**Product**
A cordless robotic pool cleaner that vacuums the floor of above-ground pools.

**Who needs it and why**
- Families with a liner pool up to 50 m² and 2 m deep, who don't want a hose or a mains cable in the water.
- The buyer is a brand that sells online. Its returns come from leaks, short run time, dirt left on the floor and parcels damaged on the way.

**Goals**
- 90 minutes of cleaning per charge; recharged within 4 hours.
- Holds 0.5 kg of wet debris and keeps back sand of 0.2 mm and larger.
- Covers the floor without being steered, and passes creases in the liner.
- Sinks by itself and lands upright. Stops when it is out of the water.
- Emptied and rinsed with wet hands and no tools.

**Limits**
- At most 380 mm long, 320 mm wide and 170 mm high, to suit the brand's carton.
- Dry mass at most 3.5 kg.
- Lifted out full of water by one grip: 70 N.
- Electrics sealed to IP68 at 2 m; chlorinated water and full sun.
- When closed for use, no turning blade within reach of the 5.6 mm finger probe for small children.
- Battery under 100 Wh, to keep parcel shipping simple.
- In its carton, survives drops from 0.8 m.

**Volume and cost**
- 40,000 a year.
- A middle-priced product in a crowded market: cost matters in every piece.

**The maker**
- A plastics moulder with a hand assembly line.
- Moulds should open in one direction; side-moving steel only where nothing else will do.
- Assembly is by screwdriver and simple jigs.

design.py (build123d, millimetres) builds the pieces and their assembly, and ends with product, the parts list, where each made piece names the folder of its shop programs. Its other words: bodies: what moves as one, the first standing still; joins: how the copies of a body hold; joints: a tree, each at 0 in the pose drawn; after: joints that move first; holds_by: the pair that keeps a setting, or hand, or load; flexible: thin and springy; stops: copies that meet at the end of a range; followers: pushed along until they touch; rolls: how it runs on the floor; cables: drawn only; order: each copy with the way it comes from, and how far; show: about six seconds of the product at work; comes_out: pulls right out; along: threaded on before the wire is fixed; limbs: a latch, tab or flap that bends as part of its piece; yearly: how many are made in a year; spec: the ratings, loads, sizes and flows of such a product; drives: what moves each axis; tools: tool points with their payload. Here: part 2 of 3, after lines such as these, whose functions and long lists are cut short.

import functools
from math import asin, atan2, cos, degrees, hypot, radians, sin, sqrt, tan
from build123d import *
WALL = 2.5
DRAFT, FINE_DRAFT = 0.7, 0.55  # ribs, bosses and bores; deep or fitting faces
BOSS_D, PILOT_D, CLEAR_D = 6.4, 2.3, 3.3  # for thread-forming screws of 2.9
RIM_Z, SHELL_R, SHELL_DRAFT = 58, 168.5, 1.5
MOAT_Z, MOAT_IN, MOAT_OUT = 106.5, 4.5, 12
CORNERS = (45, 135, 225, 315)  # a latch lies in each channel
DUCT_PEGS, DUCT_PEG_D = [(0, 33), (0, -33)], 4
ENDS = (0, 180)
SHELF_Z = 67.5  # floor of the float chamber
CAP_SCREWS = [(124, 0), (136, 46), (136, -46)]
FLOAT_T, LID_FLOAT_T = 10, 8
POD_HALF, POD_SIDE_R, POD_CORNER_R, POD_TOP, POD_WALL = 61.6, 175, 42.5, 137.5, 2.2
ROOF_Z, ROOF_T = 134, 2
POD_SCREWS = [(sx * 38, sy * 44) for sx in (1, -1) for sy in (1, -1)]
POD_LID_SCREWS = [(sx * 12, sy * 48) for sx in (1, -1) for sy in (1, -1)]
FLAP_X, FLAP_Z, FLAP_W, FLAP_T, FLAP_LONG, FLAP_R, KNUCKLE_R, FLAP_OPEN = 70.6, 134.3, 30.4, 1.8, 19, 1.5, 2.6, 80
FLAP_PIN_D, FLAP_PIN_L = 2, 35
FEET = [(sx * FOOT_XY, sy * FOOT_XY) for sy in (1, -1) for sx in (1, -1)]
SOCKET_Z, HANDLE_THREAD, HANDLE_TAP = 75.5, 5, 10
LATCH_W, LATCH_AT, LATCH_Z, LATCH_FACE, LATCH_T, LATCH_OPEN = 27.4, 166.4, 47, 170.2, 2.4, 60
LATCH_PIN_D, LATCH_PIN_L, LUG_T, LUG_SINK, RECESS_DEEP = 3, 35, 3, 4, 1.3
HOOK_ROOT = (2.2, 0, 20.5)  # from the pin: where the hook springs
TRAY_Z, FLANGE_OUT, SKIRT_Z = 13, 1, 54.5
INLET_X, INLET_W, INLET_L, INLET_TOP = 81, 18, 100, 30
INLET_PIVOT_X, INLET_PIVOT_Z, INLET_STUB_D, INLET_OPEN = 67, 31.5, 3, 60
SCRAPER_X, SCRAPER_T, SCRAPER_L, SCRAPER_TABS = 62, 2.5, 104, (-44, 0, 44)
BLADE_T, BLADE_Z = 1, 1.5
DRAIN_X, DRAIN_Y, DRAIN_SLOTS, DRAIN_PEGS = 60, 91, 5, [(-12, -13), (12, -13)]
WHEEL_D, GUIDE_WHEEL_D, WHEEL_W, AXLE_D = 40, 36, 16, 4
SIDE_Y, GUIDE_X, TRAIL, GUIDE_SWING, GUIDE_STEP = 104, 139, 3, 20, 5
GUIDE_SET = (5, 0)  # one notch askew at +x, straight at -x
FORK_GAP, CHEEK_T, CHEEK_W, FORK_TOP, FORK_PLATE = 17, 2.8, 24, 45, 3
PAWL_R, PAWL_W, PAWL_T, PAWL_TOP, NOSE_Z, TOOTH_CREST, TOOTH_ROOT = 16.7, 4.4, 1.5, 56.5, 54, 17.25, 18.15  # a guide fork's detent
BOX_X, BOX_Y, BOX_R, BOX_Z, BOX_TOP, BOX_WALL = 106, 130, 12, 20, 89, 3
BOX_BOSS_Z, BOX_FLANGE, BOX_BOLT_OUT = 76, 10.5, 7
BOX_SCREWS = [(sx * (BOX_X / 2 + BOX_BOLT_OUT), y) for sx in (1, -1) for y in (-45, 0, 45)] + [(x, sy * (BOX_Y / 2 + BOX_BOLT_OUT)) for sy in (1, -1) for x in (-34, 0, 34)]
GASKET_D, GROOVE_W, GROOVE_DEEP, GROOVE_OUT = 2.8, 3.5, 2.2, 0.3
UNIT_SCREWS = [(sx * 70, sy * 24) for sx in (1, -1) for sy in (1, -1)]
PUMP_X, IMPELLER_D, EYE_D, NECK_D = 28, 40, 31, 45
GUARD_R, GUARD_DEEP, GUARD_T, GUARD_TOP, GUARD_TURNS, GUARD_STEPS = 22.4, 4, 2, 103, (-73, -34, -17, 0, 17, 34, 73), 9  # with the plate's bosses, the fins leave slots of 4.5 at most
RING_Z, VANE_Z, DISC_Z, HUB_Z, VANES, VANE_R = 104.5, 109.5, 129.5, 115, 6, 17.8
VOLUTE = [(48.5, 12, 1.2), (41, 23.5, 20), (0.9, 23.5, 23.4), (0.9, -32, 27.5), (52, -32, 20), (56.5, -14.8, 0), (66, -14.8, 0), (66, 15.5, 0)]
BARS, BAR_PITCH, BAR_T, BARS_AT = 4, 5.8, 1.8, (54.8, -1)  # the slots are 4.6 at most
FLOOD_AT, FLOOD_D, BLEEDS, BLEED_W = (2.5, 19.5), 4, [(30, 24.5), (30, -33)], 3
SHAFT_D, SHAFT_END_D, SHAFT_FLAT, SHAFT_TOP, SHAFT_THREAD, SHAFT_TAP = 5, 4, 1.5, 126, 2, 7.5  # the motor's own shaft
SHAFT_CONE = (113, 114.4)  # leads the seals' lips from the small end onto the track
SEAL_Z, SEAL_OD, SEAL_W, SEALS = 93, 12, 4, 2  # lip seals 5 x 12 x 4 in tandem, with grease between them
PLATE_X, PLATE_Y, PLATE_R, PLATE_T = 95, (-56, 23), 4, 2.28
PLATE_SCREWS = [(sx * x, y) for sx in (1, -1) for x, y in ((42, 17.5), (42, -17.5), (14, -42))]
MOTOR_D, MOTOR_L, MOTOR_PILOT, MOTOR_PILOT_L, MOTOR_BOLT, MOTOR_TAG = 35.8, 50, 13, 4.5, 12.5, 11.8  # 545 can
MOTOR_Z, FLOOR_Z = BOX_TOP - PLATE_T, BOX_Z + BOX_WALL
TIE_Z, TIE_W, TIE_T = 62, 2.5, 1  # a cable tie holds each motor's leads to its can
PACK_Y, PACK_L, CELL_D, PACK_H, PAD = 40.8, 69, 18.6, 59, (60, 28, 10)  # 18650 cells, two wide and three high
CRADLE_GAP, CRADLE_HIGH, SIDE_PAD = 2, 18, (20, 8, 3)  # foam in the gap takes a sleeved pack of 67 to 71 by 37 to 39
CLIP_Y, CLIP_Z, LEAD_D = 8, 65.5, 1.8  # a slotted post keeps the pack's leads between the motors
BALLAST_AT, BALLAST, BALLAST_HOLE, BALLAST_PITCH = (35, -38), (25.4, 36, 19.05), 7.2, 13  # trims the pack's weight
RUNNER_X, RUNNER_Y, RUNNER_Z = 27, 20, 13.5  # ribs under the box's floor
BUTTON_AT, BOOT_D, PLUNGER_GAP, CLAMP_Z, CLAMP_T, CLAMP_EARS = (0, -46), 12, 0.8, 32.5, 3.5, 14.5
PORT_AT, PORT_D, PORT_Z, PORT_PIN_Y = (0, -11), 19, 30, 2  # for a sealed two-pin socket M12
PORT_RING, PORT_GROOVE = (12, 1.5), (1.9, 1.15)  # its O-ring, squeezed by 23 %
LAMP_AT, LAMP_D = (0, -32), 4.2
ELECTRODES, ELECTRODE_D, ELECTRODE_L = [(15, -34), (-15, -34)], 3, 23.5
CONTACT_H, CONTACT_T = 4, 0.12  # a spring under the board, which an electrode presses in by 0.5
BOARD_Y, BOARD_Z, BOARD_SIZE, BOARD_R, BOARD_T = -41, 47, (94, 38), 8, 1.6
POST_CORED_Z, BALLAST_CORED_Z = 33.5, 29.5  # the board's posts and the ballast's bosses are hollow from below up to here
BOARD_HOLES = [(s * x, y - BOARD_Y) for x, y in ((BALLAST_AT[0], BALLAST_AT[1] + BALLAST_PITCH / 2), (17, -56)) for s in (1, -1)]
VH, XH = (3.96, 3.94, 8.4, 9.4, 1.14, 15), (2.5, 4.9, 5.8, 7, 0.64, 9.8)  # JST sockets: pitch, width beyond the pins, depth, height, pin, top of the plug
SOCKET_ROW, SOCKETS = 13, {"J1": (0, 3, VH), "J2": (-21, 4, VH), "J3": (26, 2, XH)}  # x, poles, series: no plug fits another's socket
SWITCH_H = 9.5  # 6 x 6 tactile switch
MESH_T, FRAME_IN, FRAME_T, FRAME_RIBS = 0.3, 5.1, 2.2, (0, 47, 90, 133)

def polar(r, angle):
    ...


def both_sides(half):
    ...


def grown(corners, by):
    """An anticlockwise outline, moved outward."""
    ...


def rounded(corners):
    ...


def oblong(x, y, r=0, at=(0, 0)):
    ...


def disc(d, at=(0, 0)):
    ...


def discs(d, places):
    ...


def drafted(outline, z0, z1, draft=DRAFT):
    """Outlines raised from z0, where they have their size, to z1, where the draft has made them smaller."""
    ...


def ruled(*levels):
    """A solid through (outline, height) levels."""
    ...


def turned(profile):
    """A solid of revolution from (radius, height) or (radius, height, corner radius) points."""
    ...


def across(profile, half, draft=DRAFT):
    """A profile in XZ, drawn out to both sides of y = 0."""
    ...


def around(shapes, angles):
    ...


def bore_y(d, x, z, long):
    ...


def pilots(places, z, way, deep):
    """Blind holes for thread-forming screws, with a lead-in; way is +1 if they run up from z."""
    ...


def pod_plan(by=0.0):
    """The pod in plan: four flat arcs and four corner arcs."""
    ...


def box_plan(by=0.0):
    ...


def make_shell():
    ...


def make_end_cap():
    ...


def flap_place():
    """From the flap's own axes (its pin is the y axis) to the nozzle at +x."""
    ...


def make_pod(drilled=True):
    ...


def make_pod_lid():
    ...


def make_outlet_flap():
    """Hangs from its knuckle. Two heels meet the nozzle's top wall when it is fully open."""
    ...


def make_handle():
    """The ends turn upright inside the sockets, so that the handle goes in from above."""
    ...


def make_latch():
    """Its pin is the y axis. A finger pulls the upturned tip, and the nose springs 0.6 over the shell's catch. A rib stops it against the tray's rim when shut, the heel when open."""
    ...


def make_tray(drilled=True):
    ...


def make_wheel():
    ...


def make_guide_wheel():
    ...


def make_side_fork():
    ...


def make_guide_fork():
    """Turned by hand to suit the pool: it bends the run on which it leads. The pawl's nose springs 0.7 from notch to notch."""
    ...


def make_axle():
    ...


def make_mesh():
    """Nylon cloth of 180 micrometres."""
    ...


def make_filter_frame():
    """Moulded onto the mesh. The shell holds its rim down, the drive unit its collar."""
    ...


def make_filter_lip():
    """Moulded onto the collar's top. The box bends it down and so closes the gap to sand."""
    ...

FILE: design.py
def make_inlet_flap():
    """Its stubs are the y axis. Two tabs meet the well's wall when the flow has lifted it."""
    long, wide, under = INLET_X + INLET_W / 2 + 3.3 - INLET_PIVOT_X, INLET_L + 6.2, INLET_TOP - INLET_PIVOT_Z
    tab = (INLET_PIVOT_X - BOX_X / 2 - 3.3) / sin(radians(INLET_OPEN))
    with BuildPart() as flap:
        add(drafted(oblong(long, wide, at=(long / 2, 0)), under, under + 1.8, 0))
        add(bore_y(INLET_STUB_D, 0, 0, wide + 8.8))
        add(drafted([oblong(1.4, wide - 2, at=(long - 1.5, 0))] + [oblong(long - 1.5, 1.4, at=(long / 2 - 0.5, y)) for y in (-51, -17, 17, 51)], 0, 1.8, 0))
        add(drafted([oblong(2, 16, at=(0.9, y)) for y in (-34, 34)], 0, tab))
    return flap.part


def make_scraper():
    """A thin, slit rubber blade that folds back over a ridge; its barbed tabs are pulled through the tray's floor."""
    half, deep = SCRAPER_T / 2, TRAY_Z - BLADE_Z
    side = [(BLADE_T / 2, -deep), (BLADE_T / 2, -1.6, 0.5), (3, -1.6), (3, 0)]
    with BuildPart() as scraper:
        add(across(side + [(-p[0], *p[1:]) for p in side[::-1]], SCRAPER_L / 2, 0))
        add(drafted([oblong(8, 1.2, at=(0, 8 * k + 4)) for k in range(-6, 6)], -deep, -2.5, 0), mode=Mode.SUBTRACT)
        tab = [(-4, -1), (4, -1), (4, WALL), (5.2, WALL), (5.2, WALL + 0.6), (3, WALL + 4.5), (-3, WALL + 4.5), (-5.2, WALL + 0.6), (-5.2, WALL), (-4, WALL)]
        add([Pos(0, y) * Rot(0, 0, 90) * across(tab, half, 0)[0] for y in SCRAPER_TABS])
    return scraper.part


def make_drain_flap():
    """Suction holds it shut; out of the pool the water pushes it open."""
    with BuildPart() as flap:
        add(drafted(oblong(36, 29, 4, (0, -3)), 0, -1.2, 0))
        add([Pos(x, y) * turned([(0, -0.5), (1.5, -0.5), (1.5, WALL), (2.1, WALL), (2.1, WALL + 0.5), (1, WALL + 3), (0, WALL + 3)]) for x, y in DRAIN_PEGS])
    return flap.part


def drain_screen_plan():
    return oblong(33, 21, 2)


def make_drain_screen():
    """The same cloth as the filter's."""
    with BuildPart() as screen:
        extrude(drain_screen_plan(), MESH_T, dir=(0, 0, 1))
    return screen.part


FLOAT_PLAN = [(108, 34, 6), (140, 72, 4), (156, 30, 60)]


def make_float():
    """Closed-cell foam under an end cap, which trims the weight in water."""
    with BuildPart() as foam:
        extrude(rounded(both_sides(FLOAT_PLAN)[::-1]), FLOAT_T, dir=(0, 0, 1))
        add(drafted([oblong(30, 10, 4, (x + (10 if y else -10), y)) for x, y in CAP_SCREWS], -1, FLOAT_T + 1, 0), mode=Mode.SUBTRACT)
    return foam.part


def make_lid_float():
    """The same foam under the pod's lid. It puts the lift above the weight, so that the robot sinks upright."""
    with BuildPart() as foam:
        extrude(pod_plan(-11), LID_FLOAT_T, dir=(0, 0, 1))
        add(drafted([oblong(BOSS_D + 2, 20, 4, (x, y * (1 + 5.8 / abs(y)))) for x, y in POD_LID_SCREWS], -1, LID_FLOAT_T + 1, 0), mode=Mode.SUBTRACT)
    return foam.part


# ---------------------------------------------------------------- sealed drive unit and pumps

PUMPS = [(PUMP_X, 0), (-PUMP_X, 0)]
POSTS = [(x, y + BOARD_Y) for x, y in BOARD_HOLES]
CLAMP_SCREWS = [(BUTTON_AT[0] + s * CLAMP_EARS, BUTTON_AT[1]) for s in (1, -1)]
PACK_SIDES = [Pos(0, PACK_Y) * Rot(0, 0, a) * Pos(half, 0) for a, half in ((0, PACK_L / 2), (180, PACK_L / 2), (270, CELL_D), (90, CELL_D))]  # the last faces the box's wall
MOTOR_SCREWS = [(x, s * MOTOR_BOLT) for x, _ in PUMPS for s in (1, -1)]
BALLAST_SCREWS, BALLAST_TOP = [(s * BALLAST_AT[0], BALLAST_AT[1] - BALLAST_PITCH / 2) for s in (1, -1)], FLOOR_Z + BALLAST[2]


def port_hole():
    """M12 with two flats, for the charging socket."""
    return disc(12.2, PORT_AT) & oblong(20, 11.2, at=PORT_AT)


def cradle_rib():
    """Its inner face lies on x = 0, and slopes away at the top to lead the pack in."""
    return ruled(*[(oblong(thick, long, at=(x, 0)), FLOOR_Z + z) for thick, long, x, z in ((2.4, 24, 1.1, -0.5), (2.1, 23.7, 1.1, CRADLE_HIGH - 4.5), (0.9, 23.5, 1.65, CRADLE_HIGH))])


def make_box():
    with BuildPart() as hollow:
        add(drafted(box_plan(-BOX_WALL), BOX_TOP, FLOOR_Z, 0.6))
        fillet(hollow.edges().group_by(Axis.Z)[0], 1)
    with BuildPart() as box:
        add(drafted(box_plan(), BOX_TOP, BOX_Z, 0.6))
        fillet(box.edges().group_by(Axis.Z)[0], BOX_WALL + 1)
        # flange with the gasket's groove, and twelve bosses tied to the wall
        add(drafted(box_plan(BOX_FLANGE), BOX_TOP, BOX_TOP - 2.5, 1))
        add(drafted(box_plan(3.7), BOX_TOP - 1, BOX_TOP - 4.4, 1))
        add(drafted(discs(BOSS_D, BOX_SCREWS), BOX_TOP - 1, BOX_BOSS_Z))
        add(drafted([oblong(8, 2, at=(x * (1 - 5 / abs(x)), y)) if abs(x) > BOX_X / 2 else oblong(2, 8, at=(x, y * (1 - 5 / abs(y)))) for x, y in BOX_SCREWS], BOX_TOP - 1, BOX_BOSS_Z))
        add(hollow.part, mode=Mode.SUBTRACT)
        add(drafted(box_plan(GROOVE_OUT + GROOVE_W / 2) - box_plan(GROOVE_OUT - GROOVE_W / 2), BOX_TOP, BOX_TOP - GROOVE_DEEP, 0), mode=Mode.SUBTRACT)
        add(pilots(BOX_SCREWS, BOX_TOP, -1, 11), mode=Mode.SUBTRACT)
        # cradle of the pack, clip of its leads, posts of the board
        add([side * Pos(CRADLE_GAP, 0) * cradle_rib() for side in PACK_SIDES[:3]])
        with BuildPart(mode=Mode.PRIVATE) as clip:
            grip, top = LEAD_D / 2 - 0.1, CLIP_Z + 4.5 * LEAD_D
            slot = [(grip, CLIP_Z), (grip + 0.07, top - 1.2), (grip + 1, top + 0.1)]
            add(drafted(oblong(8, 3, at=(0, CLIP_Y)), FLOOR_Z - 0.5, top, FINE_DRAFT))
            add(across(slot + [(-x, z) for x, z in slot[::-1]], 20, 0), mode=Mode.SUBTRACT)
        add(clip.part)
        add(drafted(discs(BOSS_D + 0.4, POSTS), FLOOR_Z - 0.5, BOARD_Z))
        add(pilots(POSTS, BOARD_Z, -1, BOARD_Z - POST_CORED_Z - WALL), mode=Mode.SUBTRACT)
        add(drafted(discs(3.2, POSTS), BOX_Z, POST_CORED_Z), mode=Mode.SUBTRACT)
        # bosses that end just under the ballast's top, so that a washer clamps it
        add(drafted(discs(BOSS_D + 0.4, BALLAST_SCREWS), FLOOR_Z - 0.5, BALLAST_TOP - 0.2))
        add(pilots(BALLAST_SCREWS, BALLAST_TOP - 0.2, -1, 9.5), mode=Mode.SUBTRACT)
        add(drafted(discs(3.2, BALLAST_SCREWS), BOX_Z, BALLAST_CORED_Z), mode=Mode.SUBTRACT)
        # runners stiffen the floor, and the top is set down on them, clear of the plug and the button
        add(drafted([oblong(2.2, BOX_Y - 12, 1, (s * RUNNER_X, 0)) for s in (1, -1)] + [oblong(BOX_X - 12, 2.2, 1, (0, RUNNER_Y))], BOX_Z + 0.5, RUNNER_Z, 1))
        # well of the charging socket
        add(drafted(disc(PORT_D + 5, PORT_AT), FLOOR_Z - 0.5, PORT_Z + 2))
        add(Pos(*PORT_AT) * turned([(0, BOX_Z), (PORT_D / 2 + 0.7, BOX_Z), (PORT_D / 2, BOX_Z + 1), (PORT_D / 2 - 0.09, PORT_Z), (0, PORT_Z)]), mode=Mode.SUBTRACT)
        add(drafted(port_hole(), PORT_Z - 1, PORT_Z + 3, 0), mode=Mode.SUBTRACT)
        # button, lamp and electrodes
        add(drafted(disc(BOOT_D + 0.2, BUTTON_AT), BOX_Z, FLOOR_Z + 1, 0), mode=Mode.SUBTRACT)
        add(drafted(discs(BOSS_D, CLAMP_SCREWS), FLOOR_Z - 0.5, CLAMP_Z))
        add(pilots(CLAMP_SCREWS, CLAMP_Z, -1, 10.2), mode=Mode.SUBTRACT)
        for d, places in ((LAMP_D, [LAMP_AT]), (ELECTRODE_D + 0.15, ELECTRODES)):
            add(drafted(discs(d + 4, places), FLOOR_Z - 0.5, FLOOR_Z + 4))
            add(drafted(discs(d + 0.1, places), BOX_Z, FLOOR_Z + 5, FINE_DRAFT), mode=Mode.SUBTRACT)
    return box.part


def eye_guard():
    """Fins in one ring round both pumps' eyes. They keep a child's finger out when the tray is off."""
    ends = [Pos(PUMP_X, 0) * Rot(0, 0, a) * oblong(GUARD_DEEP, GUARD_T, at=(GUARD_R, 0)) for a in GUARD_TURNS]
    side = [oblong(GUARD_T, GUARD_DEEP, at=(PUMP_X * (2 * k / GUARD_STEPS - 1), GUARD_R)) for k in range(GUARD_STEPS + 1)]
    return around(ends + side, ENDS)


def make_box_lid():
    top, mouth = BOX_TOP + BOX_WALL, SEAL_Z + SEALS * SEAL_W
    with BuildPart() as lid:
        with BuildSketch(Plane.XY.offset(BOX_TOP)):
            add(box_plan(BOX_FLANGE))
            add([oblong(22, 11, 5, (x * (1 - 5.5 / abs(x)), y)) for x, y in UNIT_SCREWS])
        extrude(amount=BOX_WALL)
        add(drafted(box_plan(-BOX_WALL - 0.2) - box_plan(-BOX_WALL - 1.8), BOX_TOP, BOX_TOP - 2, 0))  # spigot
        # ribs against the water's pressure
        with BuildSketch(Plane.XY.offset(top)):
            add([oblong(BOX_X, 1.8, at=(0, y)) for y in (-50, -33, 0, 33, 50)] + [oblong(1.8, BOX_Y, at=(x, 0)) for x in (-PUMP_X, 0, PUMP_X)])
            add(box_plan(1.8) - box_plan(0))
            add(box_plan(1.8), mode=Mode.INTERSECT)
        extrude(amount=3)
        add(drafted(eye_guard(), top - 1, GUARD_TOP, FINE_DRAFT))
        # blind pockets for the heads of the motors' screws, and blind bosses for the plate's
        add(drafted(discs(BOSS_D + 4.6, MOTOR_SCREWS), top - 1, top + 2.4))
        add(drafted(discs(BOSS_D, MOTOR_SCREWS), BOX_TOP, top - 0.2), mode=Mode.SUBTRACT)
        add(drafted(discs(BOSS_D + 0.4, PLATE_SCREWS), top - 1, BOX_TOP + 10.5))
        add(pilots(PLATE_SCREWS, BOX_TOP, 1, 8), mode=Mode.SUBTRACT)
        # one bore centres a motor's bearing from below and seats its seals from above
        add(drafted(discs(SEAL_OD + 5.5, PUMPS), top - 1, mouth + 0.6))
        pilot, seat = MOTOR_PILOT / 2 + 0.05, SEAL_OD / 2
        bore = turned([(0, BOX_TOP), (pilot + 0.4, BOX_TOP), (pilot + 0.02, BOX_TOP + 0.5), (pilot, top - 0.5), (4, top - 0.5), (4, SEAL_Z),
                       (seat - 0.1, SEAL_Z), (seat - 0.025, mouth - 0.6), (seat + 0.4, mouth + 0.7), (0, mouth + 0.7)])
        add([Pos(*at) * bore for at in PUMPS], mode=Mode.SUBTRACT)
        add(drafted(discs(CLEAR_D, BOX_SCREWS + UNIT_SCREWS), BOX_TOP - 1, top + 1, 0), mode=Mode.SUBTRACT)
    return lid.part


def make_gasket():
    """A round silicone cord, squeezed by a fifth."""
    with BuildPart() as gasket:
        with BuildSketch(Plane.XZ):
            with Locations((BOX_X / 2 + GROOVE_OUT, 0)):
                Circle(GASKET_D / 2)
        sweep(path=box_plan(GROOVE_OUT).outer_wire())
    return gasket.part


def plate_holes():
    """(diameter, place): the motors' pilots and screws, and the lid's screws."""
    return [(MOTOR_PILOT + 0.3, at) for at in PUMPS] + [(3.4, at) for at in MOTOR_SCREWS] + [(CLEAR_D, at) for at in PLATE_SCREWS]


def make_motor_plate():
    """Aluminium, laid in heat paste against the lid, which the pumped water washes: 10 W of motor loss warm it by 23 K."""
    with BuildPart() as plate:
        with BuildSketch():
            with Locations((0, sum(PLATE_Y) / 2)):
                RectangleRounded(PLATE_X, PLATE_Y[1] - PLATE_Y[0], PLATE_R)
            add([disc(d, at) for d, at in plate_holes()], mode=Mode.SUBTRACT)
        extrude(amount=PLATE_T)
    return plate.part


def vanes(by=0.0):
    """Swept back for anticlockwise running, seen from above."""
    with BuildSketch() as vane:
        SlotArc(Edge.make_three_point_arc(polar(9.5, 0), polar(14.5, -27), polar(VANE_R, -60)), 1.7 + 2 * by)
    return around(vane.face(), range(0, 360, 360 // VANES))


def make_impeller():
    r, top, clear = IMPELLER_D / 2, DISC_Z + 2, SHAFT_THREAD / 2 + 0.15
    with BuildPart() as impeller:
        add(turned([(SHAFT_END_D / 2 + 0.6, HUB_Z), (4.1, HUB_Z), (4.5, DISC_Z, 1.5), (r, DISC_Z), (r, top), (2.6, top), (2.5, SHAFT_TOP + 2), (clear, SHAFT_TOP + 2), (clear, HUB_Z + 1.5)]))
        add(drafted(vanes(), DISC_Z + 0.5, VANE_Z - 0.8, FINE_DRAFT))
        add(drafted(disc(SHAFT_END_D + 0.26) & oblong(10, 10, at=(SHAFT_FLAT + 0.13 - 5, 0)), HUB_Z, SHAFT_TOP, FINE_DRAFT), mode=Mode.SUBTRACT)
    return impeller.part


def make_impeller_ring():
    """The impeller's lower shroud, welded onto the vanes; it runs in the duct's neck."""
    r = IMPELLER_D / 2
    with BuildPart() as ring:
        add(turned([(r - 1.4, RING_Z), (r - 0.06, RING_Z), (r, VANE_Z), (EYE_D / 2, VANE_Z), (EYE_D / 2, VANE_Z - 2.1)]))
        add(drafted(vanes(-0.15), VANE_Z + 1, VANE_Z - 0.8, 0), mode=Mode.SUBTRACT)
    return ring.part


def make_duct():
    """Two volutes back to back, each leading to one nozzle; the pod's roof closes them."""
    floor = MOAT_Z + 2
    with BuildSketch() as walls:
        add(around(rounded(grown(VOLUTE, 1.75)), ENDS))
        fillet([v for v in walls.vertices() if abs(v.X) < 1.2 and 6 < abs(v.Y) < 14], 0.8)
    with BuildPart() as duct:
        add(drafted(walls.face(), floor - 0.5, ROOF_Z, FINE_DRAFT))
        add(around(drafted(rounded(grown(VOLUTE, 0.15)), ROOF_Z, floor - 0.6, FINE_DRAFT), ENDS), mode=Mode.SUBTRACT)
        bars = [oblong(7.5, BAR_T, 0.8, (BARS_AT[0], BARS_AT[1] + BAR_PITCH * (k - (BARS - 1) / 2))) for k in range(BARS)]
        add(around(drafted(bars, floor - 0.5, ROOF_Z, FINE_DRAFT), ENDS))  # they keep a child's finger out
        add(drafted(pod_plan(), MOAT_Z, floor, 0))
        add(drafted(pod_plan(-POD_WALL - 0.2), MOAT_Z, ROOF_Z, 1), mode=Mode.INTERSECT)
        add(drafted(discs(NECK_D, PUMPS), MOAT_Z, MOAT_Z - WALL, 0))
        add(drafted(discs(IMPELLER_D + 1.9, PUMPS), MOAT_Z - WALL, floor), mode=Mode.SUBTRACT)
        add(drafted(discs(BOSS_D + 0.8, POD_SCREWS) + discs(DUCT_PEG_D + 0.2, DUCT_PEGS), MOAT_Z - 1, floor + 0.1, 0), mode=Mode.SUBTRACT)
        # the rooms beside the volutes flood through the floor, and their air leaves through notches under the roof
        add(around(drafted(disc(FLOOD_D, FLOOD_AT), MOAT_Z - 1, floor + 0.1, 0), ENDS), mode=Mode.SUBTRACT)
        add(around(drafted([oblong(BLEED_W, 6, at=at) for at in BLEEDS], ROOF_Z, ROOF_Z - BLEED_W, 2), ENDS), mode=Mode.SUBTRACT)
    return duct.part


def make_button_boot():
    """A silicone cup whose plunger reaches the switch; the clamp ring squeezes its flange."""
    r, tip = BOOT_D / 2, BOARD_Z - SWITCH_H - PLUNGER_GAP
    with BuildPart() as boot:
        add(turned([(0, BOX_Z - 1), (r, BOX_Z - 0.4, 1.2), (r, FLOOR_Z), (r + 3, FLOOR_Z), (r + 3, FLOOR_Z + 1.6), (r - 1.3, FLOOR_Z + 1.6), (r - 1.3, BOX_Z + 0.7), (2.4, BOX_Z + 0.5), (2.2, tip), (0, tip)]))
    return boot.part


def make_clamp_ring():
    with BuildPart() as ring:
        add(drafted(disc(BOOT_D + 6.5).fuse(oblong(2 * CLAMP_EARS + 7.5, 7.5, 3.6)), CLAMP_Z, CLAMP_Z + CLAMP_T))
        add(turned([(BOOT_D / 2 + 0.5, FLOOR_Z + 1.3), (BOOT_D / 2 + 2.7, FLOOR_Z + 1.3), (BOOT_D / 2 + 2.8, CLAMP_Z + 0.5), (BOOT_D / 2 + 0.4, CLAMP_Z + 0.5)]))
        add(drafted([disc(5.2)] + discs(CLEAR_D, [(CLAMP_EARS, 0), (-CLAMP_EARS, 0)]), CLAMP_Z + CLAMP_T, CLAMP_Z), mode=Mode.SUBTRACT)
    return ring.part


def make_port_plug():
    """Keeps the contacts of the sealed socket dry and clean. Two ribs grip in the well; the fin is for the fingers."""
    r = PORT_D / 2
    ribs = [p for z in (2.4, 5.3) for p in ((r - 0.3, z - 1.2), (r + 0.5, z - 0.6), (r + 0.5, z + 0.6), (r - 0.3, z + 1.2))]
    with BuildPart() as plug:
        add(turned([(0, -1.8), (r + 2, -1.8, 0.6), (r + 2, 0), (r - 0.3, 0), *ribs, (r - 0.6, 7), (r - 2.6, 7), (r - 2.8, 0.6), (0, 0.6)]))
        add(drafted(oblong(14, 2.4, 1), -1, -6, 3))
    return plug.part


def make_light_pipe():
    long = BOARD_Z - 2 - BOX_Z
    with BuildPart() as pipe:
        add(turned([(0, -1.5), (3.75, -1.5, 0.5), (3.8, 0), (LAMP_D / 2, 0), (LAMP_D / 2 - long / 104, long), (0, long)]))
    return pipe.part


ELECTRODE_PROFILE = [(0, -1.3), (2.4, -1.3), (2.8, -0.9), (2.8, 0), (ELECTRODE_D / 2, 0), (ELECTRODE_D / 2, ELECTRODE_L - 0.3), (ELECTRODE_D / 2 - 0.3, ELECTRODE_L), (0, ELECTRODE_L)]


def make_electrode():
    with BuildPart() as pin:
        add(turned(ELECTRODE_PROFILE))
    return pin.part


def make_ballast():
    with BuildPart() as bar:
        Box(*BALLAST, align=(Align.CENTER, Align.CENTER, Align.MIN))
        with GridLocations(0, BALLAST_PITCH, 1, 2):
            Hole(BALLAST_HOLE / 2)
    return bar.part


def foam_pad(long, wide, thick):
    with BuildPart() as pad:
        with BuildSketch():
            RectangleRounded(long, wide, 3)
        extrude(amount=thick)
    return pad.part


def make_pack_pad():
    """Between the pack and the lid."""
    return foam_pad(*PAD)


def make_side_pad():
    """Between the pack and its cradle."""
    return foam_pad(*SIDE_PAD)


def socket_pins(name):
    """Where along the board a socket's pins stand."""
    x, poles, (pitch, *_) = SOCKETS[name]
    return [x + pitch * (k - (poles - 1) / 2) for k in range(poles)]


def make_board():
    with BuildPart() as board:
        with BuildSketch():
            RectangleRounded(*BOARD_SIZE, BOARD_R)
            add(discs(3.2, BOARD_HOLES), mode=Mode.SUBTRACT)
            for name, (_, _, series) in SOCKETS.items():
                add(discs(1.7 if series == VH else 1, [(x, SOCKET_ROW) for x in socket_pins(name)]), mode=Mode.SUBTRACT)
        extrude(amount=BOARD_T)
    return board.part


# ---------------------------------------------------------------- bought parts

UP, DOWN = (Align.CENTER, Align.CENTER, Align.MIN), (Align.CENTER, Align.CENTER, Align.MAX)


def make_motor():
    """Its front lies on z = 0; screws and terminals stand along y."""
    with BuildPart() as motor:
        Cylinder(MOTOR_D / 2, MOTOR_L - 7, align=DOWN)
        fillet(motor.edges().group_by(Axis.Z)[-1], 0.9)
        Cylinder(MOTOR_D / 2 - 0.5, MOTOR_L, align=DOWN)
        Cylinder(MOTOR_PILOT / 2, MOTOR_L + 3, align=DOWN)  # rear bearing
        Cylinder(MOTOR_PILOT / 2, MOTOR_PILOT_L, align=UP)  # front bearing
        Cylinder(SHAFT_D / 2 + 0.02, 11, mode=Mode.SUBTRACT)
        for side in (1, -1):
            with Locations((0, side * MOTOR_TAG, -MOTOR_L)):
                Box(3.6, 0.4, 6, align=DOWN)
            with Locations((0, side * MOTOR_BOLT, 0)):
                Cylinder(1.5, 4, align=DOWN, mode=Mode.SUBTRACT)
            with Locations((side * MOTOR_D / 2, 0, -12)):
                Box(4, 12.5, 12, mode=Mode.SUBTRACT)  # cooling window
    return motor.part


def make_motor_shaft():
    """Hardened and ground. The flat and the tapped hole lie in the small end, which passes the seals without touching their lips."""
    r, end, top, tapped = SHAFT_D / 2, SHAFT_END_D / 2, SHAFT_TOP - MOTOR_Z, SHAFT_THREAD / 2
    cone = [(radius, z - MOTOR_Z) for radius, z in zip((r, end), SHAFT_CONE)]
    with BuildPart() as shaft:
        add(turned([(0, -5.4), (r, -5.4), *cone, (end, top - 0.3), (end - 0.3, top), (tapped, top), (tapped, top - SHAFT_TAP), (0, top - SHAFT_TAP)]))
        with Locations((SHAFT_FLAT, 0, HUB_Z - MOTOR_Z)):
            Box(2, SHAFT_D, top, align=(Align.MIN, Align.CENTER, Align.MIN), mode=Mode.SUBTRACT)
    return shaft.part


def make_cable_tie():
    """Drawn shut round a can; the leads lie in the corner at its head."""
    r = MOTOR_D / 2
    with BuildPart() as tie:
        with BuildSketch():
            for radius, mode in ((r + TIE_T, Mode.ADD), (r, Mode.SUBTRACT)):
                add(disc(2 * radius) + oblong(radius, radius, at=(-radius / 2, -radius / 2)), mode=mode)
        extrude(amount=TIE_W / 2, both=True)
        with Locations((-r - TIE_T / 2, -r - 1.8, 0)):
            Box(5, 3.6, 4.7)
    return tie.part


def make_shaft_seal():
    """The open side with the garter spring faces the water, at +z."""
    r, room = SHAFT_D / 2, (SEAL_OD - SHAFT_D) / 2
    ring = [(0.93, 0), (1, 0.1), (1, 0.9), (0.93, 1), (0.76, 1), (0.72, 0.95), (0.72, 0.28)]
    lip = [(0.3, 0.28), (0.25, 0.42), (0.3, 0.56), (0.3, 0.76), (0.36, 0.8), (0.36, 0.88), (0.3, 0.95), (0.23, 0.95), (0, 0.72), (0.205, 0.28), (0.22, 0)]
    with BuildPart() as seal:
        add(turned([(r + a * room, b * SEAL_W) for a, b in ring] + [(r + a * SEAL_W, b * SEAL_W) for a, b in lip]))
        with Locations((0, 0, 0.66 * SEAL_W)):
            Torus(r + 0.34 * SEAL_W, 0.07 * SEAL_W)
    return seal.part


def make_pack():
    """Six cells in shrink sleeve, with the protection board on top."""
    with BuildPart() as pack:
        with BuildSketch(Plane.YZ):
            with Locations((0, 1.5 * CELL_D)):
                with GridLocations(CELL_D, CELL_D, 2, 3):
                    Circle(CELL_D / 2 - 0.01)
                RectangleRounded(2 * CELL_D - 4, 3 * CELL_D, 7)
            with Locations((0, PACK_H - 4)):
                RectangleRounded(30, 8, 1.5)
        extrude(amount=PACK_L / 2, both=True)
    return pack.part


def make_charge_socket():
    """Its pins are moulded in and potted from behind; a key in the mouth takes only the robot's own adapter."""
    wide, deep = PORT_GROOVE
    with BuildPart() as body:
        Cylinder(6, 14, align=DOWN)
        Box(12, 11, 28, mode=Mode.INTERSECT)
        add(turned([(0, 0), (6, 0), (6, deep), (6 + wide, deep), (6 + wide, 0), (9, 0), (9, 2), (8.5, 2.5), (0, 2.5)]))
        add(drafted(disc(8.4) - oblong(2, 1.6, at=(4, 0)), 2.5, -6, 0), mode=Mode.SUBTRACT)
        add(make_charge_contacts(), mode=Mode.SUBTRACT)
    return body.part


def make_charge_contacts():
    with BuildPart() as metal:
        with Locations((0, PORT_PIN_Y), (0, -PORT_PIN_Y)):
            add(turned([(0, -18.5), (0.75, -18.5), (0.75, -11), (1.3, -11), (1.3, -9), (0.75, -9), (0.75, 1, 0.5), (0, 1)]))
    return metal.part


def make_port_ring():
    bore, cord = PORT_RING
    with BuildPart() as ring:
        Torus((bore + cord) / 2, cord / 2)
    return ring.part


def make_contact_spring():
    """A strip folded into a C; its foot is soldered on z = 0."""
    with BuildPart() as spring:
        with BuildSketch(Plane.XZ):
            for inset, mode in ((0, Mode.ADD), (CONTACT_T, Mode.SUBTRACT)):
                add(rounded([(2 + inset, inset, 0), (2 + inset, CONTACT_H - inset, 0), (inset - 3.5, CONTACT_H - inset, 1.6 - inset), (inset - 3.5, inset, 1.6 - inset)]), mode=mode)
        extrude(amount=1.5, both=True)
    return spring.part


def make_charge_nut():
    with BuildPart() as nut:
        with BuildSketch(Plane.XY.offset(-2)):
            RegularPolygon(7, 6, major_radius=False, rotation=30)
            Circle(6.02, mode=Mode.SUBTRACT)
        extrude(amount=-4.3)
    return nut.part


def make_switch():
    with BuildPart() as body:
        Box(6, 6, 3.5, align=UP)
        with GridLocations(7.4, 4.5, 2, 2):
            Box(1.6, 0.7, 0.3, align=UP)
        with Locations((0, 0, 3.5)):
            Cylinder(1.85, 2.6, mode=Mode.SUBTRACT)
    return body.part


def make_switch_button():
    with BuildPart() as button:
        add(turned([(0, 2.7), (1.75, 2.7), (1.75, SWITCH_H - 0.15), (1.6, SWITCH_H), (0, SWITCH_H)]))
    return button.part


def header(name):
    """A socket: a shroud with a key slot, and pins that pass through the board."""
    _, poles, (pitch, ends, deep, high, pin, _) = SOCKETS[name]
    wide = (poles - 1) * pitch + ends
    with BuildPart() as socket:
        Box(wide, deep, high, align=UP)
        with Locations((0, 0, 2)):
            Box(wide - 1.4, deep - 1.4, high, align=UP, mode=Mode.SUBTRACT)
        with Locations((0, -deep / 2, 2)):
            Box(1.5, 2, high, align=UP, mode=Mode.SUBTRACT)
        with Locations((0, 0, -3.4)), GridLocations(pitch, 0, poles, 1):
            Box(pin, pin, high + 2.4, align=UP)
    return socket.part


def housing(name):
    """The keyed plug of that socket, as it sits in it."""
    _, poles, (pitch, ends, deep, high, pin, top) = SOCKETS[name]
    wide = (poles - 1) * pitch + ends
    with BuildPart() as plug:
        with Locations((0, 0, 2)):
            Box(wide - 1.34, deep - 1.4, top - 2, align=UP)
        with Locations((0, 0.7 - deep / 2, 2)):
            Box(1.3, 1.4, high - 2, align=UP)
        with Locations((0, 0, high + 0.2)):
            Box(wide, deep - 1.4, top - high - 0.2, align=UP)
        with Locations((0, 0, 2)), GridLocations(pitch, 0, poles, 1):
            Box(pin, pin, high - 2.5, align=UP, mode=Mode.SUBTRACT)
    return plug.part


def make_power_socket():
    return header("J1")


def make_power_plug():
    return housing("J1")


def make_motor_socket():
    return header("J2")


def make_motor_plug():
    return housing("J2")


def make_signal_socket():
    return header("J3")


def make_signal_plug():
    return housing("J3")


def pan_screw(d, long, head, high, point=False):
    tip = [(0.3, -long), (d / 2, 0.8 * d - long)] if point else [(0.38 * d, -long), (d / 2, 0.12 * d - long)]
    with BuildPart() as screw:
        add(turned([(0, -long), *tip, (d / 2, 0), (head / 2, 0), (head / 2, 0.8 * high, 0.35 * high), (0.22 * head, high), (0, high)]))
        add(around(across([(-0.1 * head, 0.35 * high), (0.1 * head, 0.35 * high), (0.3 * head, high + 0.1), (-0.3 * head, high + 0.1)], 0.07 * head, 0), (0, 90)), mode=Mode.SUBTRACT)
    return screw.part


def make_screw():
    return pan_screw(2.9, 13, 5.5, 2.4, point=True)


def make_short_screw():
    return pan_screw(2.9, 9.5, 5.5, 2.4, point=True)


def make_motor_screw():
    return pan_screw(3, 5, 5.6, 2.4)


def make_impeller_screw():
    return pan_screw(SHAFT_THREAD, 8, 4, 1.6)


def make_handle_screw():
    return pan_screw(HANDLE_THREAD, 12, 9.5, 3.7)


def make_handle_washer():
    with BuildPart() as washer:
        add(turned([(2.65, 0), (5, 0), (5, 1), (2.65, 1)]))
    return washer.part


def make_ballast_washer():
    with BuildPart() as washer:
        add(turned([(1.6, 0), (4.5, 0), (4.5, 0.8), (1.6, 0.8)]))
    return washer.part


def hinge_pin(d, long):
    """The grooves at its middle, which grip the plastic, are left plain."""
    with BuildPart() as pin:
        Cylinder(d / 2, long, align=UP)
        chamfer(pin.edges().filter_by(GeomType.CIRCLE), d / 10)
    return pin.part


def make_flap_pin():
    return hinge_pin(FLAP_PIN_D, FLAP_PIN_L)


def make_latch_pin():
    return hinge_pin(LATCH_PIN_D, LATCH_PIN_L)


# ---------------------------------------------------------------- assembly

BOTH = [Rot(0, 0, a) for a in ENDS]
FLIP = Rot(180, 0, 0)
SWIVELS = [e * Pos(GUIDE_X, 0) * Rot(0, 0, askew) for e, askew in zip(BOTH, GUIDE_SET)]
HUBS = [e * Pos(0, SIDE_Y, WHEEL_D / 2) for e in BOTH] + [at * Pos(TRAIL, 0, WHEEL_D / 2) for at in SWIVELS]
LATCHES = [Rot(0, 0, a) * Pos(LATCH_AT, 0, LATCH_Z) for a in CORNERS]
BOARD_TOP = BOARD_Z + BOARD_T


def on_board(socket):
    return Pos(SOCKETS[socket][0], BOARD_Y + SOCKET_ROW, BOARD_TOP)


def from_above(places, z):
    return [Pos(x, y, z) for x, y in places]


def from_below(places, z):
    return [Pos(x, y, z) * FLIP for x, y in places]


if __name__ == "__main__":
    screw, short_screw = make_screw(), make_short_screw()
    end_cap, foam, handle, washer, handle_screw = make_end_cap(), make_float(), make_handle(), make_handle_washer(), make_handle_screw()
    outlet_flap, flap_pin, latch, latch_pin = make_outlet_flap(), make_flap_pin(), make_latch(), make_latch_pin()
    inlet_flap, scraper, drain_flap, drain_screen = make_inlet_flap(), make_scraper(), make_drain_flap(), make_drain_screen()
    side_fork, guide_fork, wheel, guide_wheel, axle = make_side_fork(), make_guide_fork(), make_wheel(), make_guide_wheel(), make_axle()
    motor, motor_shaft, motor_screw, tie, seal = make_motor(), make_motor_shaft(), make_motor_screw(), make_cable_tie(), make_shaft_seal()
    impeller, ring, impeller_screw, ballast, electrode = make_impeller(), make_impeller_ring(), make_impeller_screw(), make_ballast(), make_electrode()
    ballast_washer, contact_spring, side_pad = make_ballast_washer(), make_contact_spring(), make_side_pad()
    port, key = Pos(*PORT_AT, PORT_Z) * FLIP, Pos(*BUTTON_AT, BOARD_Z) * FLIP
    assembly = Compound(children=[
        make_tray(),  # Tray-1
        *[e * Pos(0, SIDE_Y) * side_fork for e in BOTH],  # Side fork
        *[at * guide_fork for at in SWIVELS],  # Guide fork
        *[hub * wheel for hub in HUBS[:2]],  # Wheel
        *[hub * guide_wheel for hub in HUBS[2:]],  # Guide wheel
        *[hub * Pos(0, FORK_GAP / 2 + CHEEK_T, 0) * Rot(-90, 0, 0) * axle for hub in HUBS],  # Axle
        *[e * Pos(INLET_PIVOT_X, 0, INLET_PIVOT_Z) * inlet_flap for e in BOTH],  # Inlet flap
        *[e * Pos(SCRAPER_X, 0, TRAY_Z) * scraper for e in BOTH],  # Scraper
        *[e * Pos(DRAIN_X, DRAIN_Y, TRAY_Z) * drain_flap for e in BOTH],  # Drain flap
        *[e * Pos(DRAIN_X, DRAIN_Y, TRAY_Z + WALL) * drain_screen for e in BOTH],  # Drain screen
        *[at * latch for at in LATCHES],  # Latch
        *[at * Pos(0, LATCH_PIN_L / 2, 0) * Rot(90, 0, 0) * latch_pin for at in LATCHES],  # Latch pin
        Pos(0, 0, RIM_Z) * make_filter_frame(),  # Filter frame-1
        Pos(0, 0, RIM_Z) * make_mesh(),  # Filter mesh-1
        Pos(0, 0, RIM_Z) * make_filter_lip(),  # Filter lip-1
        make_shell(),  # Shell-1
        *[e * end_cap for e in BOTH],  # End cap
        *[e * Pos(0, 0, SHELF_Z) * foam for e in BOTH],  # Float
        *[e * at * screw for e in BOTH for at in from_below(CAP_SCREWS, SHELF_Z - WALL)],  # Cap screw
        *[e * handle for e in BOTH],  # Handle
        *[at * washer for at in from_below(FEET, SOCKET_Z - WALL)],  # Handle washer
        *[at * handle_screw for at in from_below(FEET, SOCKET_Z - WALL - 1)],  # Handle screw
        make_pod(),  # Pod-1
        make_pod_lid(),  # Pod lid-1
        Pos(0, 0, ROOF_Z + ROOF_T) * make_lid_float(),  # Lid float-1
        make_duct(),  # Duct-1
        *[at * short_screw for at in from_below(POD_LID_SCREWS, ROOF_Z)],  # Pod lid screw
        *[at * screw for at in from_below(POD_SCREWS, MOAT_Z - WALL)],  # Pod screw
        *[e * flap_place() * outlet_flap for e in BOTH],  # Outlet flap
        *[e * Pos(FLAP_X, FLAP_PIN_L / 2, FLAP_Z) * Rot(90, 0, 0) * flap_pin for e in BOTH],  # Flap pin
        make_box(),  # Box-1
        make_box_lid(),  # Box lid-1
        Pos(0, 0, BOX_TOP - GROOVE_DEEP / 2) * make_gasket(),  # Gasket-1
        *[at * screw for at in from_above(BOX_SCREWS, BOX_TOP + BOX_WALL)],  # Box screw
        *[at * screw for at in from_below(UNIT_SCREWS, BOX_TOP)],  # Unit screw
        Pos(0, 0, MOTOR_Z) * make_motor_plate(),  # Motor plate-1
        *[at * short_screw for at in from_below(PLATE_SCREWS, MOTOR_Z)],  # Plate screw

        *[at * motor for at in from_above(PUMPS, MOTOR_Z)],  # Motor
        *[e * Pos(PUMP_X, 0, MOTOR_Z) * motor_shaft for e in BOTH],  # Motor shaft
        *[at * motor_screw for at in from_above(MOTOR_SCREWS, BOX_TOP)],  # Motor screw
        *[at * Rot(0, 0, turn) * tie for at, turn in zip(from_above(PUMPS, TIE_Z), (0, 90))],  # Cable tie
        *[at * seal for k in range(SEALS) for at in from_above(PUMPS, SEAL_Z + k * SEAL_W)],  # Shaft seal
        *[e * Pos(PUMP_X, 0) * impeller for e in BOTH],  # Impeller
        *[e * Pos(PUMP_X, 0) * ring for e in BOTH],  # Impeller ring
        *[e * Pos(PUMP_X, 0, SHAFT_TOP + 2) * impeller_screw for e in BOTH],  # Impeller screw
        Pos(0, PACK_Y, FLOOR_Z) * make_pack(),  # Battery pack-1
        Pos(0, PACK_Y, (FLOOR_Z + PACK_H + BOX_TOP - PAD[2]) / 2) * make_pack_pad(),  # Pack pad-1
        *[side * Pos((CRADLE_GAP - SIDE_PAD[2]) / 2, 0, FLOOR_Z + CELL_D / 2) * Plane.YZ.location * side_pad for side in PACK_SIDES],  # Side pad
        *[Pos(s * BALLAST_AT[0], BALLAST_AT[1], FLOOR_Z) * ballast for s in (1, -1)],  # Ballast
        *[at * ballast_washer for at in from_above(BALLAST_SCREWS, BALLAST_TOP)],  # Ballast washer
        *[at * short_screw for at in from_above(BALLAST_SCREWS, BALLAST_TOP + 0.8)],  # Ballast screw
        Pos(0, BOARD_Y, BOARD_Z) * make_board(),  # Board-1
        *[at * short_screw for at in from_above(POSTS, BOARD_TOP)],  # Board screw
        on_board("J1") * make_power_socket(),  # Power socket-1
        on_board("J1") * make_power_plug(),  # Power plug-1
        on_board("J2") * make_motor_socket(),  # Motor socket-1
        on_board("J2") * make_motor_plug(),  # Motor plug-1
        on_board("J3") * make_signal_socket(),  # Signal socket-1
        on_board("J3") * make_signal_plug(),  # Signal plug-1
        *[at * contact_spring for at in from_below(ELECTRODES, BOARD_Z)],  # Contact spring
        key * make_switch(),  # Switch-1
        key * make_switch_button(),  # Switch button-1
        Pos(*BUTTON_AT) * make_button_boot(),  # Button boot-1
        Pos(*BUTTON_AT) * make_clamp_ring(),  # Clamp ring-1
        *[at * screw for at in from_above(CLAMP_SCREWS, CLAMP_Z + CLAMP_T)],  # Clamp screw
        port * make_charge_socket(),  # Charge socket-1
        port * make_charge_contacts(),  # Charge contacts-1
        port * make_charge_nut(),  # Charge nut-1
        port * Pos(0, 0, PORT_GROOVE[1] / 2) * make_port_ring(),  # Port ring-1
        Pos(*PORT_AT, BOX_Z) * make_port_plug(),  # Port plug-1
        Pos(*LAMP_AT, BOX_Z) * make_light_pipe(),  # Light pipe-1
        *[at * electrode for at in from_above(ELECTRODES, BOX_Z)],  # Electrode
    ])


# ---------------------------------------------------------------- product

def each(name, count):
    return [f"{name}-{k + 1}" for k in range(count)]


def made(folder, material, finish, **more):
    return {"folder": folder, "material": material, "finish": finish, **more}


def stainless(name):
    return {"bought": name, "material": "stainless steel 316", "finish": "stainless steel"}


def put(copies, way=None, travel=0):
    step = {"put": [copies] if isinstance(copies, str) else copies}
    return {**step, "from": list(way), "travel": travel} if way else step


def way_of(place, local):
    """A direction of a copy's own axes, in the product's."""
    return [round(v, 4) for v in Plane(place).from_local_coords(local) - place.position]


def lead(d, colour, *points):
    """A wire inside the sealed box, from a terminal to its plug."""
    at = [Vector(p) for p in points]
    ways = [(b - a).normalized() for a, b in zip(at[:1] + at[:-1], at[1:] + at[-1:])]
    return {"d": d, "finish": f"{colour} plastic", "through": [["top", list(p), [round(v, 3) for v in w]] for p, w in zip(at, ways)]}


def into(socket, pin, lean):
    """The last two points of a lead: above a plug, where it leans along y, and on its top."""
    x, top = socket_pins(socket)[pin - 1], SOCKETS[socket][2][-1]
    return [(x, BOARD_Y + SOCKET_ROW + y, BOARD_TOP + top + up) for y, up in ((lean, 5), (0, 0))]


def motor_leads(side, red, black):
    """From a motor's tags up its can and under the tie, then in a service loop over the board to their pins of J2."""
    tag_z = MOTOR_Z - MOTOR_L - 4
    near = [(PUMP_X - 1.8, -MOTOR_TAG, tag_z - 1), (20.5, -15.5, tag_z + 2), (18, -16.8, 42), (19, -16.8, 51), (19.3, -16.8, TIE_Z)]
    far = [(PUMP_X - 1.8, MOTOR_TAG, tag_z), (18, 8, tag_z), (11, 0, tag_z + 1), (9.7, -6.6, 41), (11, -8.4, 51), (11, -8.4, TIE_Z)]
    return [lead(LEAD_D, colour, *[(side * x, y, z) for x, y, z in way], *loop, *into("J2", pin, -0.8)) for colour, way, (pin, loop) in (("red", near, red), ("black", far, black))]


ABOVE, BELOW, GREEN, DARK, GREY, BLACK = (0, 0, 1), (0, 0, -1), "#b2e024 plastic", "#3d3e3d plastic", "#b8b8bc plastic", "#262626 plastic"
MOTOR = "brushed DC motor 545, 12 V, 30 W, 3000 rpm under load, with long shaft 5 mm of stainless steel 420, 50 HRC, ground"
SOCKET = "sealed DC charging socket, 2 pins, keyed, potted, IP68 unmated, panel M12, 24 V 5 A"
SWITCH = "tactile switch 6 x 6 x 9.5, surface mount, 2.6 N"
PACK_SIDE = PACK_Y - CELL_D
UNLATCHED = {f"latch {k}": LATCH_OPEN for k in (1, 2, 3, 4)}
AXLES, WHEELS = ["tray", "tray", "guide fork 1", "guide fork 2"], each("Wheel", 2) + each("Guide wheel", 2)
HEADERS, PLUGS = ([f"{kind} {half}-1" for kind in ("Power", "Motor", "Signal")] for half in ("socket", "plug"))
LID_OF_BOX = ["Box lid-1", "Motor plate-1", *each("Plate screw", 6), *each("Motor", 2), *each("Motor screw", 4), *each("Cable tie", 2), *each("Shaft seal", 4)]
IN_BOX = ["Box-1", "Gasket-1", *each("Box screw", 12), "Battery pack-1", "Pack pad-1", *each("Side pad", 4), *each("Ballast", 2), *each("Ballast washer", 2), *each("Ballast screw", 2), "Board-1", *each("Board screw", 4),
          *HEADERS, *PLUGS, *each("Contact spring", 2), "Switch-1", "Button boot-1", "Clamp ring-1", *each("Clamp screw", 2), "Charge socket-1", "Charge contacts-1", "Charge nut-1", "Port ring-1",
          "Port plug-1", "Light pipe-1", *each("Electrode", 2)]
ON_SHELL = ["Shell-1", *each("End cap", 2), *each("Float", 2), *each("Cap screw", 6), *each("Handle", 2), *each("Handle washer", 4), *each("Handle screw", 4),
            "Pod-1", "Pod lid-1", "Lid float-1", "Duct-1", *each("Pod lid screw", 4), *each("Pod screw", 4), *each("Unit screw", 4)]
TWO = ((1, 1), (2, -1))  # copy, and the end at which it lies
SWINGS = [[end - askew for end in (-GUIDE_SWING, GUIDE_SWING)] for askew in GUIDE_SET]

product = {
    "name": "Cordless robotic pool cleaner",
    "yearly": 40000,
    "pieces": {
        "Tray": made("tray", "ASA", DARK),
        "Side fork": made("side_fork", "acetal (POM)", DARK),
        "Guide fork": made("guide_fork", "acetal (POM)", DARK),
        "Wheel": made("wheel", "acetal (POM)", BLACK),
        "Guide wheel": made("guide_wheel", "acetal (POM)", BLACK),
        "Axle": made("axle", "stainless steel 316", "blackened steel"),
        "Inlet flap": made("inlet_flap", "ASA", BLACK),
        "Scraper": made("scraper", "rubber EPDM", "black rubber"),
        "Drain flap": made("drain_flap", "silicone", "black rubber"),
        "Drain screen": made("drain_screen", "fabric", "white fabric"),
        "Latch": made("latch", "acetal (POM)", GREY),
        "Latch pin": stainless(f"grooved pin {LATCH_PIN_D} x {LATCH_PIN_L}, ISO 8742"),
        "Filter frame": made("filter_frame", "PP", BLACK),
        "Filter mesh": made("filter_mesh", "fabric", "white fabric"),
        "Filter lip": made("filter_lip", "rubber TPE", "black rubber"),
        "Shell": made("shell", "ASA", GREEN),
        "End cap": made("end_cap", "ASA", DARK),
        "Float": made("float", "foam", "white foam"),
        "Handle": made("handle", "stainless steel 316", "chrome"),
        "Handle washer": stainless("ISO7089 M5"),
        "Handle screw": stainless("ISO7045 M5x12"),  # bought with a locking patch on its thread
        "Pod": made("pod", "ASA", DARK),
        "Pod lid": made("pod_lid", "ASA", DARK),
        "Lid float": made("lid_float", "foam", "white foam"),
        "Duct": made("duct", "ABS", BLACK),
        "Outlet flap": made("outlet_flap", "acetal (POM)", GREY),
        "Flap pin": stainless(f"centre-knurled hinge pin {FLAP_PIN_D} x {FLAP_PIN_L}"),
        "Box": made("box", "PC-ABS V0", BLACK),
        "Box lid": made("box_lid", "PC-ABS V0", BLACK),
        "Gasket": made("gasket", "silicone", "#d9531e rubber"),
        "Motor plate": made("motor_plate", "aluminium 5052-H32", "aluminium"),
        "Motor": {"bought": MOTOR, "material": "steel", "finish": "zinc steel", "grams": 175,
                  "threads": [{"male": False, "d": 3, "pitch": 0.5, "from": [0, s * MOTOR_BOLT, 0], "to": [0, s * MOTOR_BOLT, -4]} for s in (1, -1)]},
        "Motor shaft": {"bought": MOTOR, "material": "stainless steel 420", "finish": "stainless steel", "grams": 6,
                        "threads": [{"male": False, "d": SHAFT_THREAD, "pitch": 0.4, "from": [0, 0, SHAFT_TOP - MOTOR_Z], "to": [0, 0, SHAFT_TOP - MOTOR_Z - SHAFT_TAP]}]},
        "Motor screw": {"bought": "ISO7045 M3x5"},  # bought with a locking patch on its thread
        "Cable tie": {"bought": "cable tie 2.5 x 160, nylon, 80 N", "material": "pa66", "finish": "natural white nylon", "grams": 0.45, "flexible": True},
        "Shaft seal": {"bought": "rotary shaft seal 5 x 12 x 4, type A, nbr, stainless spring", "material": "rubber", "finish": "black rubber", "grams": 0.8},
        "Impeller": made("impeller", "PA6-GF30", "#e8e4d8 plastic"),
        "Impeller ring": made("impeller_ring", "PA6-GF30", "#e8e4d8 plastic"),
        "Impeller screw": stainless("ISO7045 M2x8"),  # bought with a locking patch on its thread
        "Battery pack": {"bought": "lithium-ion battery pack 3S2P 18650, 11.1 V 4.3 Ah, with protection board and thermistor", "material": "PVC", "finish": "#2a62c4 plastic", "grams": 290},
        "Pack pad": made("pack_pad", "foam", "black foam"),
        "Side pad": made("side_pad", "foam", "black foam"),
        "Ballast": made("ballast", "mild steel S235", "zinc steel"),
        "Ballast washer": {"bought": "large or penny washer ISO7093 M3, 9 x 0.8, zinc steel", "material": "steel", "finish": "zinc steel", "grams": 0.35},
        "Board": made("board", "FR4", "green"),
        "Power socket": {"bought": "JST VH header, 3 poles, 10 A", "material": "PA6", "finish": "white plastic", "grams": 0.9},
        "Power plug": {"bought": "JST VH plug, 3 poles, 10 A", "material": "PA6", "finish": "white plastic", "grams": 1.2},
        "Motor socket": {"bought": "JST VH header, 4 poles, 10 A", "material": "PA6", "finish": "white plastic", "grams": 1.2},
        "Motor plug": {"bought": "JST VH plug, 4 poles, 10 A", "material": "PA6", "finish": "white plastic", "grams": 1.6},
        "Signal socket": {"bought": "JST XH header, 2 poles, 3 A", "material": "PA6", "finish": "white plastic", "grams": 0.3},
        "Signal plug": {"bought": "JST XH plug, 2 poles, 3 A", "material": "PA6", "finish": "white plastic", "grams": 0.3},
        "Contact spring": {"bought": "spring contact, surface mount, 4 mm high, gold-plated", "material": "phosphor bronze", "finish": "gold", "grams": 0.04, "flexible": True},
        "Switch": {"bought": SWITCH, "material": "pa6", "finish": "black plastic", "grams": 0.25},
        "Switch button": {"bought": SWITCH, "material": "pom", "finish": "grey plastic", "grams": 0.1},
        "Button boot": made("button_boot", "silicone", "#8c8c8c rubber"),
        "Clamp ring": made("clamp_ring", "ABS", BLACK),
        "Charge socket": {"bought": SOCKET, "material": "pa6, glass-filled", "finish": "black plastic", "grams": 2.4, "threads": [{"male": True, "d": 12, "pitch": 1, "from": [0, 0, -14], "to": [0, 0, 0]}]},
        "Charge contacts": {"bought": SOCKET, "material": "stainless steel 316, gold-plated", "finish": "gold", "grams": 0.55},
        "Charge nut": {"bought": SOCKET, "material": "brass, nickel-plated", "finish": "nickel", "grams": 2, "threads": [{"male": False, "d": 12, "pitch": 1, "from": [0, 0, -6.3], "to": [0, 0, -2]}]},
        "Port ring": {"bought": "ORING 12x1.5", "material": "rubber EPDM", "finish": "black rubber"},
        "Port plug": made("port_plug", "silicone", "#8c8c8c rubber"),
        "Light pipe": made("light_pipe", "PC", "clear"),
        "Electrode": made("electrode", "stainless steel 316", "stainless steel"),
        **{f"{where} screw": stainless("TAPPING 2.9x13") for where in ("Cap", "Pod", "Box", "Unit", "Clamp")},
        **{f"{where} screw": stainless("TAPPING 2.9x9.5") for where in ("Pod lid", "Plate", "Ballast", "Board")},
    },
    "bodies": {
        "tray": ["Tray-1"],
        "filter": ["Filter frame-1", "Filter mesh-1", "Filter lip-1"],
        "top": ON_SHELL + LID_OF_BOX + IN_BOX,
        "button": ["Switch button-1"],
        **{f"impeller {k}": [f"{part}-{k}" for part in ("Motor shaft", "Impeller", "Impeller ring", "Impeller screw")] for k in (1, 2)},
        **{f"outlet flap {k}": [f"Outlet flap-{k}", f"Flap pin-{k}"] for k in (1, 2)},
        **{f"inlet flap {k}": [f"Inlet flap-{k}"] for k in (1, 2)},
        **{f"guide fork {k}": [f"Guide fork-{k}", f"Axle-{k + 2}"] for k in (1, 2)},
        **{f"wheel {k + 1}": [copy] for k, copy in enumerate(WHEELS)},
        **{f"latch {k}": [f"Latch-{k}", f"Latch pin-{k}"] for k in (1, 2, 3, 4)},
    },
    # The guide forks and the inlet flaps turn in their snaps. The impellers are welded ultrasonically. The foam is self-adhesive; the other glue is epoxy.
    "joins": [
        ["Filter frame-1", "Filter mesh-1", "overmould"], ["Filter lip-1", "Filter frame-1", "overmould"], ["Switch-1", "Board-1", "solder"], ["Light pipe-1", "Box-1", "glue"], ["Port plug-1", "Box-1", "press"], ["Pack pad-1", "Battery pack-1", "glue"],
        ["Lid float-1", "Pod-1", "glue"],
        *[[f"{a}-{k}", b.replace("#", str(k)), how] for k in (1, 2) for a, b, how in (
            ("Side fork", "Tray-1", "snap"), ("Guide fork", "Tray-1", "snap"), ("Inlet flap", "Tray-1", "snap"), ("Scraper", "Tray-1", "snap"), ("Drain flap", "Tray-1", "snap"), ("Drain screen", "Tray-1", "glue"), ("Axle", "Side fork-#", "press"),
            ("Float", "Shell-1", "glue"), ("Flap pin", "Outlet flap-#", "press"), ("Cable tie", "Motor-#", "tie"),
            ("Impeller ring", "Impeller-#", "weld"), ("Contact spring", "Board-1", "solder"), ("Electrode", "Box-1", "glue"))],
        *[[f"Axle-{k + 2}", f"Guide fork-{k}", "press"] for k in (1, 2)],
        *[join for k in (1, 2, 3, 4) for join in ([f"Latch pin-{k}", f"Latch-{k}", "press"], [f"Shaft seal-{k}", "Box lid-1", "press"], [f"Side pad-{k}", "Battery pack-1", "glue"])],
        *[join for socket, plug in zip(HEADERS, PLUGS) for join in ([socket, "Board-1", "solder"], [plug, socket, "press"])],
    ],
    "joints": [
        *[{"name": f"latch {k + 1}", "type": "hinge", "on": "tray", "moves": f"latch {k + 1}", "at": list(at.position), "axis": way_of(at, (0, 1, 0)), "range": [0, LATCH_OPEN],
           "holds_by": [f"Latch-{k + 1}", "Shell-1"]} for k, at in enumerate(LATCHES)],
        {"name": "lift top", "type": "slide", "on": "tray", "moves": "top", "at": [0, 0, RIM_Z], "axis": ABOVE, "range": [0, 120], "comes_out": True, "holds_by": "hand", "after": UNLATCHED},
        {"name": "lift filter", "type": "slide", "on": "tray", "moves": "filter", "at": [0, 0, RIM_Z], "axis": ABOVE, "range": [0, 30], "comes_out": True, "holds_by": "hand", "after": {**UNLATCHED, "lift top": 120}},
        *[{"name": f"impeller {k}", "type": "hinge", "on": "top", "moves": f"impeller {k}", "at": [s * PUMP_X, 0, MOTOR_Z], "axis": ABOVE} for k, s in TWO],
        *[{"name": f"outlet flap {k}", "type": "hinge", "on": "top", "moves": f"outlet flap {k}", "at": [s * FLAP_X, 0, FLAP_Z], "axis": [0, -s, 0], "range": [0, FLAP_OPEN], "holds_by": "load"} for k, s in TWO],
        *[{"name": f"inlet flap {k}", "type": "hinge", "on": "tray", "moves": f"inlet flap {k}", "at": [s * INLET_PIVOT_X, 0, INLET_PIVOT_Z], "axis": [0, -s, 0], "range": [0, INLET_OPEN], "holds_by": "load"} for k, s in TWO],
        *[{"name": f"guide fork {k}", "type": "hinge", "on": "tray", "moves": f"guide fork {k}", "at": [s * GUIDE_X, 0, FORK_TOP], "axis": ABOVE, "range": SWINGS[k - 1],
           "holds_by": [f"Guide fork-{k}", "Tray-1"]} for k, s in TWO],
        *[{"name": f"wheel {k + 1}", "type": "hinge", "on": AXLES[k], "moves": f"wheel {k + 1}", "at": list(hub.position), "axis": way_of(hub, (0, (-1) ** k, 0))} for k, hub in enumerate(HUBS)],
        {"name": "button", "type": "slide", "on": "top", "moves": "button", "at": [*BUTTON_AT, BOARD_Z - SWITCH_H], "axis": ABOVE, "range": [0, 0.25]},
    ],
    "limbs": [
        *[{"name": f"hook {k + 1}", "of": f"Latch-{k + 1}", "box": [[-9, -15, HOOK_ROOT[2]], [5, 15, 32]], "at": list((at * Pos(HOOK_ROOT)).position), "axis": way_of(at, (0, 1, 0)), "range": [0, 6]}
          for k, at in enumerate(LATCHES)],
        *[{"name": f"pawl {k + 1}", "of": f"Guide fork-{k + 1}", "box": [[-19, -3, FORK_TOP + 1], [-14, 3, 58]], "at": list((at * Pos(PAWL_T / 2 - PAWL_R, 0, FORK_TOP + 1)).position), "axis": way_of(at, (0, 1, 0)),
           "range": [0, 6]} for k, at in enumerate(SWIVELS)],
    ],
    "followers": [*[{"joint": f"hook {k}", "between": [f"hook {k}", "Shell-1"], "toward": -1} for k in (1, 2, 3, 4)], *[{"joint": f"pawl {k}", "between": [f"pawl {k}", "Tray-1"], "toward": -1} for k in (1, 2)]],
    "stops": [
        *[{"joint": f"latch {k}", "at": at, "between": [f"Latch-{k}", "Tray-1"]} for k in (1, 2, 3, 4) for at in (0, LATCH_OPEN)],
        *[{"joint": f"outlet flap {k}", "at": at, "between": [f"Outlet flap-{k}", "Pod-1"]} for k in (1, 2) for at in (0, FLAP_OPEN)],
        *[{"joint": f"inlet flap {k}", "at": at, "between": [f"Inlet flap-{k}", "Tray-1"]} for k in (1, 2) for at in (0, INLET_OPEN)],
        *[{"joint": f"guide fork {k}", "at": at, "between": [f"Guide fork-{k}", "Tray-1"]} for k in (1, 2) for at in SWINGS[k - 1]],
    ],
    # 0.06 N m at 3000 rpm is 19 W at the shaft and 2.6 A from the pack: 73 L/min through a nozzle of 500 mm2 pushes with 3 N, for 90 minutes.
    "drives": [{"joint": f"impeller {k}", "by": [f"Motor-{k}", f"Motor shaft-{k}"], "rated": 0.06, "peak": 0.22, "speed": 18000, "brake": False} for k in (1, 2)],
    "tools": [{"on": "Tray-1", "at": [INLET_X, 0, TRAY_Z], "payload_kg": 0.5}],
    "rolls": {"along": [1, 0, 0], "wheels": [[f"wheel {k + 1}", copy] for k, copy in enumerate(WHEELS)]},
